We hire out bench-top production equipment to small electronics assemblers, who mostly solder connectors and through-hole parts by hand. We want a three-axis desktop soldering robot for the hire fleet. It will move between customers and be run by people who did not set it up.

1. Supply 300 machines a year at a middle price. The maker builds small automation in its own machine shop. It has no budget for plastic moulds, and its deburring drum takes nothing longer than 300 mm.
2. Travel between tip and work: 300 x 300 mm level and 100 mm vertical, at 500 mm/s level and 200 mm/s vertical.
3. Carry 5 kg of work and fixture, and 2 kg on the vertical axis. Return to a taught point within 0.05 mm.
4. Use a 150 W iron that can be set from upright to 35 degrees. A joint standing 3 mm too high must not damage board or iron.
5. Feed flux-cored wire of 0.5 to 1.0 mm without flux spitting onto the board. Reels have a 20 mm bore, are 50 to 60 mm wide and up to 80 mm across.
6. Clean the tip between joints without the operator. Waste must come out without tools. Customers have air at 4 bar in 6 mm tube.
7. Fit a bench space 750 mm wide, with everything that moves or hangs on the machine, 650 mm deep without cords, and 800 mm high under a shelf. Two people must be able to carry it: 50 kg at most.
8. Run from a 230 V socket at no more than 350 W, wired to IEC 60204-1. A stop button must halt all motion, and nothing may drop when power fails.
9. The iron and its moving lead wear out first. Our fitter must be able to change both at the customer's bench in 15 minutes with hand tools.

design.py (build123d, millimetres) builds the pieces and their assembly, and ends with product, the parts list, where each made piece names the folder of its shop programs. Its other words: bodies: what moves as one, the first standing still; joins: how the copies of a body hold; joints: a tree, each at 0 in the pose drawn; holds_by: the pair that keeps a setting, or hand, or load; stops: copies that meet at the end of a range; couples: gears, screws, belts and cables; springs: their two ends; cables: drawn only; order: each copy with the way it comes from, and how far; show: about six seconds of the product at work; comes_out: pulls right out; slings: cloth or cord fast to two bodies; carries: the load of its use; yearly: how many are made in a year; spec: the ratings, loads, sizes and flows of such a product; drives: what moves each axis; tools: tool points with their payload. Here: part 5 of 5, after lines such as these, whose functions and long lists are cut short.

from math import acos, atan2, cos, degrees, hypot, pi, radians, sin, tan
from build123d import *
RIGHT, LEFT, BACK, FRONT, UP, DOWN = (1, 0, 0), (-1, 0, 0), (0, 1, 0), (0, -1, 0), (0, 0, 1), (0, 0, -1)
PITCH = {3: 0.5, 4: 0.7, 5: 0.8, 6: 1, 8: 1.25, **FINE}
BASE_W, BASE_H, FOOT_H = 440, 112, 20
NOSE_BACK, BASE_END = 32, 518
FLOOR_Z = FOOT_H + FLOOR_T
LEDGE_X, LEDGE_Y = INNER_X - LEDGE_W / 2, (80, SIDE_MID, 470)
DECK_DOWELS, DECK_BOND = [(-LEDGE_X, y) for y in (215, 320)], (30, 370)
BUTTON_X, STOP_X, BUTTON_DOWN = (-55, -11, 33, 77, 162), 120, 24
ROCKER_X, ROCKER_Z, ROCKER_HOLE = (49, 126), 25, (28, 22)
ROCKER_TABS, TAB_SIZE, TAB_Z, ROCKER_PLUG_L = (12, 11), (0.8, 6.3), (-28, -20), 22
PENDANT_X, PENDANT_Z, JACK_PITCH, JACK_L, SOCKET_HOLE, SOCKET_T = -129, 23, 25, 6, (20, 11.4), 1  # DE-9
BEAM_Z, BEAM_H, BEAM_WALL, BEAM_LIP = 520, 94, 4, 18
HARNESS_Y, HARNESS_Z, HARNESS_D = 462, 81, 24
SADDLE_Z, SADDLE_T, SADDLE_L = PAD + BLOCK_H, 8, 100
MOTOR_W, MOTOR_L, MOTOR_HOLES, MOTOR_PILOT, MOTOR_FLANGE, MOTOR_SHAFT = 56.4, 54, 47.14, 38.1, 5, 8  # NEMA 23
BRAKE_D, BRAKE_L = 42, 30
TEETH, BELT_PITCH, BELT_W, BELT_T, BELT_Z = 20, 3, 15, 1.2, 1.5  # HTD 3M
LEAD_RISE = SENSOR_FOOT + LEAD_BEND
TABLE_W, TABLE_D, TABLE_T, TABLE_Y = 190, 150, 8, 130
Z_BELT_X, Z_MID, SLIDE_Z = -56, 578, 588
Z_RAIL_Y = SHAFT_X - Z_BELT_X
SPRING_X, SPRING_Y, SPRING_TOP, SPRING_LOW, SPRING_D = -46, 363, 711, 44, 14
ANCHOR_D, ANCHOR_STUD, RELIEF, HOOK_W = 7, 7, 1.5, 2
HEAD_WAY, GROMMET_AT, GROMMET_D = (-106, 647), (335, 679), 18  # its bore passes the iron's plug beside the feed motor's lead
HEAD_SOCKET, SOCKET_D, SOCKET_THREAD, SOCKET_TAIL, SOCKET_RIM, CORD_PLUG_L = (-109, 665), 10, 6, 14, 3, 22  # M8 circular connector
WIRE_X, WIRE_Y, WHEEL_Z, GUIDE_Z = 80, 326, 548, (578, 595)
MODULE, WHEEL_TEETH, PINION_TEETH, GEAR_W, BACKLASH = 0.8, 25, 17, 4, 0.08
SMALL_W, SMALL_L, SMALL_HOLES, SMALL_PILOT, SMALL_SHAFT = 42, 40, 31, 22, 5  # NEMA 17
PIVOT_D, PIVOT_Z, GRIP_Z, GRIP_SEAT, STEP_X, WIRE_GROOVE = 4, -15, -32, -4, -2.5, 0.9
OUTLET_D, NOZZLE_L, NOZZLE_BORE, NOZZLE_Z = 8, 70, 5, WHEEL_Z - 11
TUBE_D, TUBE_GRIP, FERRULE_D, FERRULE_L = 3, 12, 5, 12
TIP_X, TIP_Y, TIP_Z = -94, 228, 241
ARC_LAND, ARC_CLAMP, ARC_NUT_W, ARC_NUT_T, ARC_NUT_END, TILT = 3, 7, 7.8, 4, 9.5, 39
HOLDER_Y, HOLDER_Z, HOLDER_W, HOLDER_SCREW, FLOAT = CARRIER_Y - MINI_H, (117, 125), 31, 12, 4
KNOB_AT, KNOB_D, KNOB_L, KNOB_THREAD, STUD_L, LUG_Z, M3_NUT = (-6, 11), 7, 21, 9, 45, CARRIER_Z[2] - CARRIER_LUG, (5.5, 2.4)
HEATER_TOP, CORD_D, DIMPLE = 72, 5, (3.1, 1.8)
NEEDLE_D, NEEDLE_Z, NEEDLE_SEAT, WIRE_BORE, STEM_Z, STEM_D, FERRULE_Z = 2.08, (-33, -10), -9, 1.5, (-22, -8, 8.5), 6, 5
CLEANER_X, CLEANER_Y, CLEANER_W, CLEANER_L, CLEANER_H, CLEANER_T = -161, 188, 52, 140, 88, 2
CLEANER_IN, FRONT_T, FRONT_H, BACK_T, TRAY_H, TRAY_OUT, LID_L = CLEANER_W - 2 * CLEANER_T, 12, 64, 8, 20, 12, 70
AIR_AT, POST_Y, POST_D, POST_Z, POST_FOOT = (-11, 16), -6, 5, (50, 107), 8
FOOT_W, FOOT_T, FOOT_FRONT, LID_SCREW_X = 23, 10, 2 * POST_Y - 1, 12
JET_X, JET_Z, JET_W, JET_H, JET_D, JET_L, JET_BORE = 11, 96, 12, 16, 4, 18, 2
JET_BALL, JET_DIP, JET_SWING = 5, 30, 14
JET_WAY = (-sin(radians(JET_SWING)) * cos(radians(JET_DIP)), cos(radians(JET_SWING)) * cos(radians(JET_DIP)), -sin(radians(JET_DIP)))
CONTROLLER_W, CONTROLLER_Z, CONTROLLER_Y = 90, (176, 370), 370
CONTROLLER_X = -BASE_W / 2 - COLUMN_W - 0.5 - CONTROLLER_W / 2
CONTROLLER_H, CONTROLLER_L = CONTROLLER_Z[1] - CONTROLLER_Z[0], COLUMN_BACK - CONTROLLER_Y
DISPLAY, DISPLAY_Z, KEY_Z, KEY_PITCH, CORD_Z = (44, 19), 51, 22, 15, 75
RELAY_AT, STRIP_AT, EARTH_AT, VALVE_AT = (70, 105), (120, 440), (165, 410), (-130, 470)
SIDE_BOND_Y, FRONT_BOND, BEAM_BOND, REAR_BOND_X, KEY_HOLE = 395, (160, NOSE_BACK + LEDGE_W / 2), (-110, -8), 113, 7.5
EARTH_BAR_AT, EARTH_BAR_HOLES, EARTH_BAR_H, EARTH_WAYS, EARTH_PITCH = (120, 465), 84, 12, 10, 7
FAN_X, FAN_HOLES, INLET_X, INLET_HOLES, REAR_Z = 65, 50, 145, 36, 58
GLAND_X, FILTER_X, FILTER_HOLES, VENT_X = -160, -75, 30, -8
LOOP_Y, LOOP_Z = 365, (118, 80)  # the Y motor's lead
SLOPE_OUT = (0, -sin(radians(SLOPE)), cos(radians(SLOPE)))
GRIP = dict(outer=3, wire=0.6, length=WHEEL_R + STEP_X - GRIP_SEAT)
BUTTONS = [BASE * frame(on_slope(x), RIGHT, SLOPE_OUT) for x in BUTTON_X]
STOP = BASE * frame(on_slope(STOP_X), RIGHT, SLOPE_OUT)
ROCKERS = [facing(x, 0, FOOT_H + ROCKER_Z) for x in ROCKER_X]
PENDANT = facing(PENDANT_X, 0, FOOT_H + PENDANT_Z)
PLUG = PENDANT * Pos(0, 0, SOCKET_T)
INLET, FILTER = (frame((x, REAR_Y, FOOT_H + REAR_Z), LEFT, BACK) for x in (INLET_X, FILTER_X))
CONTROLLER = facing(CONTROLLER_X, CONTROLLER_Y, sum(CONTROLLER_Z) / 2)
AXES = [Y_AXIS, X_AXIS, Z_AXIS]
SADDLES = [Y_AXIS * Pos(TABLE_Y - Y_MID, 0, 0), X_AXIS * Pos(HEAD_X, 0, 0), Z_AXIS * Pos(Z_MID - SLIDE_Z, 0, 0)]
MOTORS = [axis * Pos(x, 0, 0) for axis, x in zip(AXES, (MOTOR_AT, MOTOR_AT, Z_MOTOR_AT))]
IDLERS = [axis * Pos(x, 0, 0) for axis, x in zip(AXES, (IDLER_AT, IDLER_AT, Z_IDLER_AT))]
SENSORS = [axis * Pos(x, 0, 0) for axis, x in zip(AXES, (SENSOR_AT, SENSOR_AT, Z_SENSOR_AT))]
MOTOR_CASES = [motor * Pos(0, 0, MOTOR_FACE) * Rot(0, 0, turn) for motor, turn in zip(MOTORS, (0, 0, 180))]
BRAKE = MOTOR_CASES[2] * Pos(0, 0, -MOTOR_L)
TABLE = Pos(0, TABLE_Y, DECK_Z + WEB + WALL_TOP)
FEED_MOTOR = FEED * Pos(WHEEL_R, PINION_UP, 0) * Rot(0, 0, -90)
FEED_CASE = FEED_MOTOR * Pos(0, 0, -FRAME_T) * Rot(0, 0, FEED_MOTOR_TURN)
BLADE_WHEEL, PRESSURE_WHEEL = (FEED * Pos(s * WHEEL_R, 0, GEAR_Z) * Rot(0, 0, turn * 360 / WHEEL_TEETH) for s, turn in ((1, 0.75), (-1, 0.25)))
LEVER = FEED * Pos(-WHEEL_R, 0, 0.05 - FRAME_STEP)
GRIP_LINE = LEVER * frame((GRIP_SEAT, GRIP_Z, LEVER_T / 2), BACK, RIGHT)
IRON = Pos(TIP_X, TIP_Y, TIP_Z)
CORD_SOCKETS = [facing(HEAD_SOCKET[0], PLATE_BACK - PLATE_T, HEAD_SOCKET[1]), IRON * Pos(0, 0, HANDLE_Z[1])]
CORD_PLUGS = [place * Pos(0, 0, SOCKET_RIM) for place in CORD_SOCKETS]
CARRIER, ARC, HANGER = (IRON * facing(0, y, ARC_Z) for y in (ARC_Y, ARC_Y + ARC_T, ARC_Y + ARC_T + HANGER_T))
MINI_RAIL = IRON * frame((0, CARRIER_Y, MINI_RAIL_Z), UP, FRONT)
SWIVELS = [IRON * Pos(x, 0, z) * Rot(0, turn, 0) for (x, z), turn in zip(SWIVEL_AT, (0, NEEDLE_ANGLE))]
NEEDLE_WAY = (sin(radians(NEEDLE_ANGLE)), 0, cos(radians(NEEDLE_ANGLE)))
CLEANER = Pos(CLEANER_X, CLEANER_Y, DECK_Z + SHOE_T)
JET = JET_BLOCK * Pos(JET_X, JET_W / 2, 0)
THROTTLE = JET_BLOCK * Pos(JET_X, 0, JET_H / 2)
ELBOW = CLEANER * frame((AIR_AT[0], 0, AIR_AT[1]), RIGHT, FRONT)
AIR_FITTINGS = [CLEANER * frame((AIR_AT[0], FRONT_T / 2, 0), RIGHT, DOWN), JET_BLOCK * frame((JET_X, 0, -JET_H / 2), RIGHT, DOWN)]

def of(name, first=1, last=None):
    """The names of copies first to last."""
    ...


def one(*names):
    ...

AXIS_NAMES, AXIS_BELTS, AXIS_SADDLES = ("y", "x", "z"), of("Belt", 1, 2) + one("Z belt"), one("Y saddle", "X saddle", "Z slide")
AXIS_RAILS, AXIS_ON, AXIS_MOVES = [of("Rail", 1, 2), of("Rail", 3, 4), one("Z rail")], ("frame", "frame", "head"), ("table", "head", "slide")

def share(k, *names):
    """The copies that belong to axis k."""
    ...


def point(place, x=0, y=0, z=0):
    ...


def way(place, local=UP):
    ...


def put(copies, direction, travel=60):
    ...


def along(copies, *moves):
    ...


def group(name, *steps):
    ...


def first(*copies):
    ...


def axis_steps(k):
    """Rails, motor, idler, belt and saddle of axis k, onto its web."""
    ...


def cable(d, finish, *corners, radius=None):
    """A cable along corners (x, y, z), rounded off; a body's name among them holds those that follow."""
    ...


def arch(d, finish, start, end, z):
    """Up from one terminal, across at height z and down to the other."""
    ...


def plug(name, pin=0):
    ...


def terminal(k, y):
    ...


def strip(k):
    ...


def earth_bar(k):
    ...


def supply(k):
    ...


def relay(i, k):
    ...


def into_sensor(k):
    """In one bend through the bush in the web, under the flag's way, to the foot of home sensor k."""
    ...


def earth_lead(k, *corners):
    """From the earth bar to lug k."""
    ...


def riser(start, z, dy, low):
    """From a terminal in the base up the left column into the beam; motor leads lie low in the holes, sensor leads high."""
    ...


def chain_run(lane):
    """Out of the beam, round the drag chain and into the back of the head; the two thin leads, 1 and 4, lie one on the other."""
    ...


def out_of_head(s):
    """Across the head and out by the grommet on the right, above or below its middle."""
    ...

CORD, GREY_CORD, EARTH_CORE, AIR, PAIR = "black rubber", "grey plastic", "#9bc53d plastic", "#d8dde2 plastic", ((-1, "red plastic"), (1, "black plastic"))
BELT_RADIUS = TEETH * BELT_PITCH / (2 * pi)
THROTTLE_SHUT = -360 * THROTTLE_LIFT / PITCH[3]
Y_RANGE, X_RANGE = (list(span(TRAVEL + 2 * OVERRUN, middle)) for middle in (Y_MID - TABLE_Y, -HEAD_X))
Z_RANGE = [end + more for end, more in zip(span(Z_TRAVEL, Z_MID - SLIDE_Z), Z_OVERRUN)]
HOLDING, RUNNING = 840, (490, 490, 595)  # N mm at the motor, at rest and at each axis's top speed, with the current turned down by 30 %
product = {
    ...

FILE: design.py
    "joints": [
        {"name": "y", "type": "slide", "on": "frame", "moves": "table", "at": point(SADDLES[0], z=SADDLE_Z), "axis": BACK, "range": Y_RANGE},
        {"name": "x", "type": "slide", "on": "frame", "moves": "head", "at": point(SADDLES[1], z=SADDLE_Z), "axis": RIGHT, "range": X_RANGE},
        {"name": "z", "type": "slide", "on": "head", "moves": "slide", "at": point(SADDLES[2], y=Z_RAIL_Y, z=SADDLE_Z), "axis": UP, "range": Z_RANGE},
        *[{"name": f"{name} {wheel}", "type": "hinge", "on": AXIS_ON[k], "moves": f"{name} {wheel}", "at": point(places[k], z=BELT_Z + BELT_W / 2), "axis": way(AXES[k])}
          for k, name in enumerate(AXIS_NAMES) for wheel, places in (("rotor", MOTORS), ("idler", IDLERS))],
        {"name": "tilt", "type": "hinge", "on": "slide", "moves": "carrier", "at": point(CARRIER), "axis": FRONT, "range": [0, TILT], "holds_by": ["Arc nut-1", "Arc-1"]},
        {"name": "float", "type": "slide", "on": "carrier", "moves": "iron", "at": point(MINI_RAIL), "axis": UP, "range": [0, FLOAT]},
        {"name": "feed", "type": "hinge", "on": "head", "moves": "blade wheel", "at": point(BLADE_WHEEL), "axis": RIGHT},
        {"name": "feed rotor", "type": "hinge", "on": "head", "moves": "feed rotor", "at": point(FEED_MOTOR), "axis": RIGHT},
        {"name": "grip", "type": "hinge", "on": "head", "moves": "lever", "at": point(LEVER, y=PIVOT_Z), "axis": RIGHT, "range": [0, 4]},
        {"name": "pressure wheel", "type": "hinge", "on": "lever", "moves": "pressure wheel", "at": point(PRESSURE_WHEEL), "axis": RIGHT},
        {"name": "tray", "type": "slide", "on": "frame", "moves": "tray", "at": point(CLEANER, y=CLEANER_L / 2), "axis": BACK, "range": [0, CLEANER_L], "comes_out": True, "holds_by": ["Tray magnet-1", "Dross tray-1"]},
        {"name": "throttle", "type": "screw", "on": "frame", "moves": "needle", "at": point(THROTTLE), "axis": UP, "pitch": PITCH[3], "range": [THROTTLE_SHUT, 0]},
    ],
    "stops": [
        *[{"joint": name, "at": end, "between": [f"Buffer-{k}", other]} for name, ends, buffers, others in (
            ("y", Y_RANGE, (1, 3), of("Cover bar", 1, 2)), ("x", X_RANGE, (5, 7), one("Left column", "Right column")), ("z", Z_RANGE, (10, 9), one("Head sole", "Z stop")))
          for end, k, other in zip(ends, buffers, others)],
        {"joint": "tilt", "at": 0, "between": ["Arc nut-1", "Arc-1"]}, {"joint": "tilt", "at": TILT, "between": ["Arc nut-1", "Arc-1"]},
        {"joint": "float", "at": 0, "between": ["Float nut-1", "Iron carrier-1"]}, {"joint": "float", "at": FLOAT, "between": ["Iron holder-1", "Iron carrier-1"]},
        {"joint": "tray", "at": 0, "between": ["Dross tray-1", "Cleaner front-1"]}, {"joint": "throttle", "at": THROTTLE_SHUT, "between": ["Valve needle-1", "Needle valve-1"]},
    ],
    "couples": [
        *[{"follows": f"{name} rotor", "drive": name, "ratio": (-1, -1, 1)[k] * 360 / (TEETH * BELT_PITCH), "between": share(k, "Pulley", "Belt clamp"), "belt": AXIS_BELTS[k]} for k, name in enumerate(AXIS_NAMES)],
        *[{"follows": f"{name} idler", "drive": f"{name} rotor", "between": share(k, "Idler", "Pulley"), "belt": AXIS_BELTS[k]} for k, name in enumerate(AXIS_NAMES)],
        {"follows": "feed rotor", "drive": "feed", "ratio": -WHEEL_TEETH / PINION_TEETH, "between": ["Pinion-1", "Feed gear-1"]},
        {"follows": "pressure wheel", "drive": "feed", "ratio": -1, "between": ["Feed gear-2", "Feed gear-1"]},
    ],
    "drives": [
        *[{"joint": name, "by": share(k, "Axis motor", "Axis rotor", "Z motor", "Z rotor"), "rated": round(RUNNING[k] / BELT_RADIUS), "peak": round(HOLDING / BELT_RADIUS), "speed": (500, 500, 200)[k], "brake": name == "z"}
          for k, name in enumerate(AXIS_NAMES)],
        {"joint": "feed", "by": ["Feed motor-1", "Feed rotor-1"], "rated": 0.28, "peak": 0.38, "speed": 300, "brake": False},
    ],
    "tools": [{"on": "Tip-1", "at": point(IRON), "payload_kg": 2}, {"on": "Table-1", "at": point(TABLE, z=TABLE_T), "payload_kg": 5}],
    "carries": [{"on": ["Table-1"], "newtons": 50}],
    # The drag chain is a row of hinged links that rolls along the beam
    "slings": [["Drag chain-1", "frame", "head"]],
    "springs": [
        {"copy": "Balance spring-1", "from": ["head", [SPRING_X, SPRING_Y, SPRING_TOP - ANCHOR_D / 2]], "to": ["slide", [SPRING_X, SPRING_Y, SLIDE_Z - SPRING_LOW + ANCHOR_D / 2]]},
        {"copy": "Float spring-1", "from": ["carrier", point(IRON, *KNOB_AT, LUG_Z)], "to": ["iron", point(IRON, *KNOB_AT, HOLDER_Z[1])]},
        {"copy": "Grip spring-1", "from": ["head", point(GRIP_LINE, z=GRIP["length"])], "to": ["lever", point(GRIP_LINE)]},
    ],
    # Supply rails
    #   230 V, 2 A: inlet with 4 A fuse and filter > terminal strip > red rocker (both poles) > strip > 24 V supply and temperature controller.
    #   Earth: inlet > earth bar > a lug each on floor, sides, front profile, rear panel, beam and deck; the tip is earthed through the controller's cord.
    #     Bed, rails, saddle and table reach the deck through bare dowel holes and threads.
    #   24 V, 5 A: supply > control board (resettable fuse 1 A; its 5 V converter feeds the logic), fan 0.1 A, valve 0.1 A, relay coil 0.04 A and brake 0.33 A.
    #   24 V motor rail, 4.2 A at most: supply > motor relay > four drivers. The stop's first contact is in the relay coil's lead, the second is a board input, and also cuts the brake's output.
    # Loads and signals
    #   Y, X and Z motors, 2.8 A a phase turned down to 2: drivers 1, 2 and 3, by 4 x 0.5 mm2 cords; feed motor, 1.5 A turned down to 1: driver 4. Step and direction come from the board.
    #   Home sensors, five buttons, green rocker and pendant (RS-232): board inputs, each by its own lead and keyed plug. There are no encoders.
    #   A lead fits only sockets of its own pin-out: supply, stop, brake, fan, feeder switch and pendant each have a plug that fits no other socket.
    #   Z brake: the board's brake output, by a two-core lead through column and drag chain. It closes when the stop is pressed or power fails.
    #   Heater, 48 V and isolated from the mains, and thermocouple: temperature controller, by a shielded four-core cord through beam and drag chain to the head's socket,
    #     and from there by a loop with a plug at each end. The shield earths the tip; inside the handle the leads are sleeved in glass fibre.
    "cables": [
        cable(6, CORD, point(INLET, z=-42), (INLET_X, STRIP_AT[1], FOOT_H + REAR_Z), (strip(5)[0], STRIP_AT[1], 55), strip(5)),
        cable(6, CORD, strip(4), (*strip(4)[:2], 100), (150, 400, 100), (150, 130, 100), (ROCKER_X[1], 75, 45), point(ROCKERS[1], z=TAB_Z[1] - ROCKER_PLUG_L)),
        arch(6, CORD, strip(3), supply(6), 82),
        cable(2.5, EARTH_CORE, point(INLET, 7, -8, -42), (earth_bar(7)[0], EARTH_BAR_AT[1], FOOT_H + REAR_Z - 8), earth_bar(7)),
        *[earth_lead(k, earth_bar(n), (*earth_bar(n)[:2], corners[0][2]), *corners) for k, n, corners in (
            (0, 6, [(EARTH_AT[0] - 32, EARTH_AT[1], 56)]), (1, 0, [(-LEDGE_X, 448, 67)]), (2, 8, [(LEDGE_X, 445, 60)]),
            (3, 9, [(160, 400, 106), (160, 130, 106)]), (5, 4, [(REAR_BOND_X, 490, 118), (REAR_BOND_X, BASE_END - 3, 118)]), (6, 2, [(85, DECK_BOND[1], 120)]))],
        earth_lead(4, *riser(earth_bar(1), 70, 0, False), (-190, HARNESS_Y, BEAM_Z + BEAM_BOND[1])),
        cable(6, CORD, strip(2), (*strip(2)[:2], 112), (60, 490, 112), (GLAND_X + 40, 475, 112), (GLAND_X, 480, FOOT_H + REAR_Z), (GLAND_X, 570, FOOT_H + REAR_Z),
              (CONTROLLER_X, 560, CONTROLLER_Z[0] + 22), point(CONTROLLER, y=-CORD_Z, z=-CONTROLLER_L - 14), radius=30),
        arch(4, "red plastic", supply(0), plug("supply"), 75), arch(4, "red plastic", supply(1), relay(1, 1), 90), arch(3, GREY_CORD, plug("relay"), relay(-1, -1), 84),
        *[arch(4, "red plastic", relay(-1, 1), terminal(k, 13.5), 92 + 5 * k) for k in (2, 3)],
        *[arch(4, "red plastic", terminal(3 - k, 18.5), terminal(k, 13.5), 100) for k in (0, 1)],
        *[arch(4, GREY_CORD, plug(name), terminal(k, -26), 82 + 28 * (k < 2)) for k, name in enumerate(("Y driver", "X driver", "Z driver", "feed driver"))],
        # The loop in the Y motor's lead lets it be plugged in while the deck is held above the base.
        cable(5, CORD, terminal(0, 33.5), (*terminal(0, 33.5)[:2], LOOP_Z[0]), *[(0, LOOP_Y, z) for z in LOOP_Z], point(MOTOR_CASES[0], -MOTOR_W / 2 - 5, 0, -47)),
        cable(5, CORD, *riser(terminal(1, 33.5), 90, -5.5, True), (-150, HARNESS_Y - 5.5, BEAM_Z + 3), (90, 493, BEAM_Z), point(MOTOR_CASES[1], -MOTOR_W / 2 - 5, 0, -47)),
        cable(5, CORD, *riser(terminal(2, 33.5), 96, 0, True), *chain_run(0), (-92, 432, 660), (-75, 436, 612), (Z_BELT_X, 456, 612), point(MOTOR_CASES[2], -MOTOR_W / 2 - 5, 0, -47)),
        cable(5, CORD, *riser(terminal(3, 33.5), 106, 5.5, True), *chain_run(3), (HEAD_WAY[0], 425, HEAD_WAY[1]), (HEAD_WAY[0], GROMMET_AT[0], HEAD_WAY[1]),
              *out_of_head(-1), (8, 339, 676), (11, 352, 630), (11, 352, 596), point(FEED_CASE, -SMALL_W / 2 - 7.5, 0, 7 - SMALL_L)),
        cable(CORD_D, CORD, point(CONTROLLER, y=CORD_Z, z=-CONTROLLER_L - 14), (CONTROLLER_X, 550, CONTROLLER_Z[1] - 22), (-240, 550, CONTROLLER_Z[1] - 22), (-240, 550, BEAM_Z),
              (GLAND_X, 550, BEAM_Z), (GLAND_X, 466, BEAM_Z), *chain_run(2), (HEAD_SOCKET[0], 430, HEAD_SOCKET[1]), point(CORD_SOCKETS[0], z=-SOCKET_TAIL), radius=30),
        # The iron's loop reaches round the head cover with the slide right down and the iron at full tilt.
        cable(CORD_D, CORD, "head", point(CORD_PLUGS[0], z=CORD_PLUG_L), point(CORD_PLUGS[0], z=CORD_PLUG_L + 25), *out_of_head(1),
              (4, 330, 682), (-7, 324, 620), (-8, 316, 518), (11, 305, 456), (23, 240, 451), (-15, 188, 470), (-60, 186, 476), "iron", (TIP_X, TIP_Y - 6, 454), point(CORD_PLUGS[1], z=CORD_PLUG_L + 6), point(CORD_PLUGS[1], z=CORD_PLUG_L), radius=30),
        cable(3, "white plastic", "iron", point(CORD_SOCKETS[1], z=-SOCKET_TAIL), point(IRON, z=HEATER_TOP)),
        cable(3, CORD, *riser(plug("brake"), 110, 6, False), *chain_run(4), (-102, 445, 689), (-102, 467, 689), point(BRAKE, y=BRAKE_D / 2, z=-3)),
        cable(3, GREY_CORD, plug("Y home"), (*plug("Y home")[:2], 100), (*point(SENSORS[0], LEAD_RISE)[:2], 100), *into_sensor(0)),
        cable(3, GREY_CORD, *riser(plug("X home"), 114, -3, False), (point(SENSORS[1], LEAD_RISE)[0], HARNESS_Y - 3, BEAM_Z), *into_sensor(1)),
        cable(3, GREY_CORD, *riser(plug("Z home"), 118, 3, False), *chain_run(1), (-100, 424, 648), (Z_BELT_X, 424, point(SENSORS[2], LEAD_RISE)[2]), *into_sensor(2)),
        *[cable(3, GREY_CORD, point(place, z=-31), point(place, z=-48), (place.position.X, 50, 80 + 3 * k), (*plug("buttons", 2.5 * k - 5)[:2], 80 + 3 * k), plug("buttons", 2.5 * k - 5))
          for k, place in enumerate(BUTTONS)],
        *[cable(3, GREY_CORD, point(STOP, 6 * s, 0, -42), point(STOP, 6 * s, 0, -56), (STOP_X + 6 * s, 62, 92), (*end[:2], 98), end) for s, end in ((-1, plug("stop")), (1, relay(1, -1)))],
        *[cable(1.5, colour, point(ROCKERS[0], 6 * s, 5.5, TAB_Z[1] - ROCKER_PLUG_L), point(ROCKERS[0], 6 * s, 5.5, -55), (20 + s, 62, 72), (*plug("feeder switch", s)[:2], 72), plug("feeder switch", s)) for s, colour in PAIR],
        cable(4, GREY_CORD, point(PENDANT, z=-11), (PENDANT_X, 45, 43), (PENDANT_X, 50, 78), (*plug("pendant")[:2], 78), plug("pendant")),
        *[arch(1.5, colour, plug("valve", s), (VALVE_AT[0] + 2 * s, VALVE_AT[1], FLOOR_Z + 44), 121) for s, colour in PAIR],
        *[cable(1.5, colour, plug("fan", s), (*plug("fan", s)[:2], 72), (42 + s, 200, 72), (42 + s, 470, 72), (FAN_X - 26 + s, 485, 104), (FAN_X - 26 + s, BASE_END - 15, 98)) for s, colour in PAIR],
        cable(6, CORD, point(PLUG, z=38), (PENDANT_X + 1, -62, 43), (PENDANT_X + 8, -72, 3), (PENDANT_X + 12, -90, 3)),
        # Air for the cleaner, and the PTFE tube for the solder wire
        cable(6, AIR, point(FILTER, z=-4), (FILTER_X, 480, FOOT_H + REAR_Z), (FILTER_X + 5, VALVE_AT[1], FLOOR_Z + 7), (VALVE_AT[0] + 17, VALVE_AT[1], FLOOR_Z + 7)),
        cable(6, AIR, (VALVE_AT[0] - 17, VALVE_AT[1], FLOOR_Z + 7), (-172, VALVE_AT[1], FLOOR_Z + 7), (-172, 420, 55), (-172, CLEANER_Y + FRONT_T / 2, 75), point(AIR_FITTINGS[0], z=6), radius=18),
        cable(6, AIR, point(ELBOW, 4, 0, 9), point(ELBOW, 19, 0, 9), point(CLEANER, JET_X + 4, FOOT_FRONT - 7, POST_Z[0] + 5), point(AIR_FITTINGS[1], z=18), point(AIR_FITTINGS[1], z=6), radius=18),
        cable(TUBE_D, "white plastic", "head", (WIRE_X, WIRE_Y, NOZZLE_Z - 1), (WIRE_X, WIRE_Y, 364), "slide", (5, 250, 368), "iron", point(SWIVELS[1], z=80), point(SWIVELS[1], z=STEM_Z[2]), radius=25),
    ],
    "order": [
        first("Floor-1"), put(one("Left side"), LEFT), put(one("Right side"), RIGHT), put(of("Floor screw", 1, 6), DOWN),
        *[step for k in range(1, 5) for step in (group(f"foot {k}", first(f"Foot stud-{k}", f"Foot pad-{k}"), put([f"Foot nut-{k}"], UP)), put([f"@foot {k}"], DOWN))],
        group("front", first("Front profile-1"), put(of("Button", 1, 5), SLOPE_OUT), along(of("Button nut", 1, 5), Vector(SLOPE_OUT) * -32, (0, 80, 0)),
              put(one("Stop collar", "Stop head"), SLOPE_OUT), along(one("Stop contacts"), Vector(SLOPE_OUT) * -20, (0, 80, 0)),
              put(one("Feeder switch", "Green rocker"), FRONT), put(one("Mains switch", "Red rocker"), FRONT), put(of("Rocker plug", 1, 2), BACK),
              put(one("Pendant socket"), FRONT), put(of("Jack screw", 1, 2), FRONT), put(of("Jack nut", 1, 2), BACK),
              put(of("End cap", 1), LEFT), put(of("End cap screw", 1, 3), LEFT), put(of("End cap", 2), RIGHT), put(of("End cap screw", 4, 6), RIGHT)),
        put(["@front"], FRONT), put(of("Floor screw", 7, 8), DOWN),
        put(one("Supply", "Motor relay", "Terminal strip", "Earth bar", "Toothed washer", "Air valve"), UP, 120), put(one("Earth lug"), UP, 120),
        *[put([f"Driver-{k}", f"Driver terminals-{k}"], UP, 120) for k in range(1, 5)],
        put(of("Supply screw", 1, 4), DOWN), put(of("Unit screw", 1, 14) + one("Earth screw") + of("Valve screw", 1, 2) + of("Board pillar", 1, 6), UP, 120),
        *[along(of(name, k), (0, 0, 10), inward, (0, 0, 120)) for k, inward in ((2, (15, 0, 0)), (3, (-15, 0, 0)), (4, (0, 15, 0))) for name in ("Toothed washer", "Earth lug")],
        put(of("Bond screw", 1, 3), UP, 120), put(one("Control board"), UP, 120), put(of("Board screw", 1, 6), UP, 120),
        put(of("Harness bush", 1), RIGHT, 20), put(of("Deck dowel", 1, 2), UP), put(of("Column dowel", 1, 2), LEFT), put(of("Column dowel", 3, 4), RIGHT),
        put(of("Slot nut", 1, 2) + of("Slot nut", 5, 6) + of("Slot nut", 9), BACK, 320), put(of("Slot nut", 3, 4) + of("Slot nut", 7, 8) + of("Slot nut", 10), BACK, 320),
        group("back", first("Rear panel-1"), put(one("Fan"), FRONT), put(one("Mains inlet", "Air regulator", "Gland"), BACK),
              put(of("Fan screw", 1, 4) + of("Inlet screw", 1, 2) + one("Panel bond screw"), BACK), put(of("Regulator screw", 1, 2) + of("Inlet nut", 1, 2) + of("Gland nut", 1), FRONT),
              put(of("Toothed washer", 6), FRONT), put(of("Earth lug", 6), FRONT), put(one("Bond nut"), FRONT)),
        put(["@back"], BACK), put(of("Rear panel screw", 1, 4), BACK),

        group("y module", first("Y bed-1"), put(one("Deck"), DOWN), put(one("Deck bush"), DOWN), put(of("Deck dowel", 3, 4), UP), put(of("Bed screw", 1, 6), UP),
              put(of("Toothed washer", 7), DOWN), put(of("Earth lug", 7), DOWN), put(one("Deck bond screw"), DOWN), *axis_steps(0),
              put(of("Y end plate", 1), FRONT), put(of("Y end plate", 2), UP), put(of("Cover bar", 1, 2), UP),
              put(of("End plate screw", 1, 2) + of("Bar screw", 1, 2), FRONT), put(of("End plate screw", 3, 4) + of("Bar screw", 3, 4), BACK),
              put(one("Y cover"), UP), put(of("Y cover screw", 1, 4), UP), put(one("Table"), UP), put(of("Table screw", 1, 4), UP)),
        put(["@y module"], UP, 100), put(of("Deck screw", 1, 8), UP),
        group("cleaner", first("Cleaner shoe-1"), put(one("Cleaner front"), UP), put(one("Tray magnet"), BACK), put(of("Cleaner screw", 1, 2) + of("Air fitting", 1), DOWN),
              put(of("Cleaner side", 1), LEFT), put(of("Cleaner side", 2), RIGHT), put(one("Cleaner back"), UP, 100),
              put(of("Cleaner side screw", 1, 4), LEFT), put(of("Cleaner side screw", 5, 8), RIGHT), put(one("Cleaner lid"), UP), put(of("Cleaner lid screw", 1, 2), UP),
              put(one("Post foot", "Air elbow"), FRONT), put(of("Post foot screw", 1, 2), FRONT), put(one("Jet post"), UP), put(of("Post screw", 1), FRONT),
              group("jet", first("Jet block-1"), put(one("Jet"), BACK), put(one("Needle valve", "Valve needle"), UP), put(of("Air fitting", 2), DOWN)),
              put(["@jet"], UP), put(of("Post screw", 2), LEFT), put(one("Dross tray"), BACK, 150)),
        put(["@cleaner"], UP), put(of("Shoe screw", 1, 2), UP, 120),
        put(one("Left column"), LEFT), put(of("Column bolt", 1, 4), LEFT), put(one("Right column"), RIGHT), put(of("Column bolt", 5, 8), RIGHT), put(of("Harness bush", 2), RIGHT),
        group("x module", first("Beam-1"), *axis_steps(1), along(one("Beam bush"), (0, 0, -20), (0, 80, 0)),
              put(of("Toothed washer", 5), BACK, 80), put(of("Earth lug", 5), BACK, 80), put(of("Bond screw", 4), BACK, 80)),
        put(["@x module"], FRONT, 150), put(of("Beam screw", 1, 6), LEFT), put(of("Beam screw", 7, 12), RIGHT),
        put(of("Column cap", 1, 2), UP), put(of("Column cap screw", 1, 4), UP), put(one("X cover"), FRONT), put(of("X cover screw", 1, 4), FRONT),
        group("beam back", first("Beam back-1"), put(of("Gland", 2), BACK), put(of("Gland nut", 2), FRONT)), put(["@beam back"], BACK), put(of("Beam back screw", 1, 4), BACK),
        group("z unit", first("Head plate-1"), *axis_steps(2), put(one("Z stop", "Cord socket"), FRONT), put(of("Z stop screw", 1, 2), FRONT),
              put(one("Long spring post"), FRONT, 150), put(one("Balance spring"), RIGHT, 80),
              put(one("Head sole"), DOWN), put(of("Sole screw", 1, 2), DOWN), put(one("Shaft bush"), UP), put(one("Shaft"), DOWN, 230),
              put(one("Arm set screw"), LEFT), put(one("Arm pinch screw"), RIGHT, 100), put(of("Bush screw", 1, 2), UP), put(of("Lid pillar", 1, 2), BACK, 80)),
        put(["@z unit"], FRONT, 200), put(of("Head screw", 1, 4), FRONT, 200),
        put(of("Cord plug", 1), FRONT), along(one("Head lid"), (0, 40, 0), (0, 0, 160)), put(of("Lid screw", 1, 2), UP), put(one("Lid grommet"), BACK), put(one("Chain shelf"), BACK), put(of("Shelf screw", 1, 2), BACK, 100),
        put(one("Drag chain"), BACK, 100), along(of("Chain screw", 1, 2), (0, 0, 100)), put(of("Chain screw", 3, 4), UP, 100),
        put(one("Head cover"), FRONT, 250), put(of("Head cover screw", 1, 3), LEFT, 150), put(of("Head cover screw", 4, 6) + one("Grommet"), RIGHT, 300),
        along(one("Feeder bracket"), (30, 0, 0), (0, -200, 0)), put(of("Bracket screw", 1, 2), RIGHT, 300),
        group("feeder", first("Feeder frame-1"),
              group("feed drive", first("Feed motor-1", "Feed rotor-1"), put(one("Pinion"), RIGHT), put(one("Pinion screw"), DOWN)), put(["@feed drive"], LEFT), put(of("Feed motor screw", 1, 3), RIGHT),
              put(of("Wire guide", 1, 2) + one("Pressure lever"), RIGHT), put(one("Lever pivot"), RIGHT), put(one("Grip spring"), FRONT), put(one("Grip screw"), FRONT),
              group("blade wheel", first("Feed gear-1"), put(of("Blade disc", 1), RIGHT), put(one("Blade"), RIGHT), put(of("Blade disc", 2), RIGHT), put(of("Wheel nut", 1), RIGHT)),
              group("pressure wheel", first("Feed gear-2"), put(one("Grooved wheel"), RIGHT), put(of("Wheel nut", 2), RIGHT)),
              put(["@blade wheel"], RIGHT), put(["@pressure wheel"], FRONT), put(of("Wheel stud", 1, 2), RIGHT),
              put(one("Outlet block"), RIGHT), put(of("Outlet screw", 1, 2), RIGHT), put(one("Outlet nozzle"), DOWN), put(one("Thumb screw"), FRONT),
              put(one("Feeder plate"), BACK), put(one("Feeder end"), FRONT), put(of("Frame screw", 1, 4), BACK),
              put(one("Reel spindle"), FRONT), put(one("Spindle screw"), BACK), put(of("Reel cone", 1), FRONT, 100), put(of("Reel cone", 2), FRONT),
              group("collar", first("Reel collar-1"), put(one("Collar screw"), DOWN)), put(["@collar"], FRONT),
              group("feeder cover", first("Feeder cover-1"), put(one("Cover pull"), FRONT), put(of("Pull screw", 1, 2), BACK)),
              put(["@feeder cover"], FRONT, 100), put(of("Feeder cover screw", 1, 2), FRONT), put(of("Feeder cover screw", 3, 4), UP, 15)),
        put(["@feeder"], FRONT, 150), put(of("Feeder plate screw", 1, 2), FRONT, 150),
        group("iron", first("Iron handle-1"), put(of("Cord socket", 2), UP), put(one("Tip earth screw"), FRONT), put(one("Needle arm"), DOWN), put(one("Heater"), DOWN), put(one("Tip"), DOWN), put(one("Iron sleeve"), DOWN), put(one("Iron nut"), DOWN),
              put(one("Needle rod"), UP, 120), put(of("Needle arm screw", 1, 2), FRONT), put(of("Swivel", 1), DOWN), put(of("Swivel screw", 1), FRONT),
              put(one("Needle link"), BACK), put(of("Link screw", 1), BACK),
              group("needle", first("Needle holder-1"), put(one("Needle"), Vector(NEEDLE_WAY) * -1), put(of("Swivel", 2), NEEDLE_WAY), put(of("Swivel screw", 2), FRONT), put(one("Tube ferrule"), NEEDLE_WAY)),
              put(["@needle"], FRONT), put(of("Link screw", 2), BACK)),
        group("iron mount", first("Arc-1"), put(one("Arc nut"), BACK), put(one("Hanger"), BACK), put(of("Arc screw", 1, 4), BACK), put(one("Shaft clamp"), BACK), put(of("Hanger screw", 1, 2), FRONT),
              put(one("Iron carrier"), FRONT), put(one("Float rail") + of("Tilt screw", 1, 2), FRONT), put(of("Float rail screw", 1, 3), FRONT), put(one("Float block"), DOWN),
              put(one("Iron holder"), FRONT), put(of("Holder screw", 1, 4) + one("Float spring"), FRONT), put(one("Float stud"), UP), put(one("Float nut"), UP), put(one("Float knob"), UP),
              put(["@iron"], FRONT), put(one("Holder cap"), FRONT), put(of("Holder cap screw", 1, 2) + one("Handle screw"), FRONT)),
        along(["@iron mount"], (0, 0, -20), (80, 0, 0), (0, -300, 0)), put(one("Clamp set screw"), LEFT), put(one("Shaft clamp screw"), BACK, 250), put(of("Cord plug", 2), UP),
        put(one("Controller strap"), BACK), put(of("Strap screw", 1, 2), BACK),
        put(one("Controller case", "Controller face", "Controller display") + of("Controller key", 1, 3) + of("Controller stud", 1, 6), FRONT), put(of("Strap screw", 3, 6), BACK),
        put(one("Pendant plug"), FRONT), put(of("Plug screw", 1, 2), FRONT),
    ],
    "show": [
        {"move": {"x": 50, "y": 60, "z": 20}, "seconds": 0.9}, {"move": {"z": -58}, "seconds": 0.6}, {"move": {"feed": 120}, "seconds": 0.4}, {"move": {"z": -25}, "seconds": 0.3},
        {"move": {"x": 160, "y": 150}, "seconds": 0.8}, {"move": {"z": -58}, "seconds": 0.3}, {"move": {"feed": 240}, "seconds": 0.4}, {"move": {"z": 20}, "seconds": 0.5},
        {"move": {"x": -65, "y": -15}, "seconds": 1.1}, {"move": {"z": -32}, "seconds": 0.4}, {"move": {"z": 0}, "seconds": 0.3}, {"move": {"x": 0, "y": 0}, "seconds": 0.5},
    ],
    "spec": {"grams": 42000, "volts": 230, "watts": 350, "hot": {"Tip-1": 380, "Heater-1": 400},
             "flows": [{"of": "air", "bar": 4, "in": point(AIR_FITTINGS[1], z=8), "out": point(JET * Pos(0, JET_BALL, 0), *Vector(JET_WAY) * (JET_L - 2)), "bore": 1.5,
                        "open": {"throttle": 0}, "shut": {"throttle": THROTTLE_SHUT}}],
             "mates": [["Motor plate-1", "NEMA 23"]],
             "loads": [{"on": "Table-1", "newtons": 50, "way": DOWN}]},
}
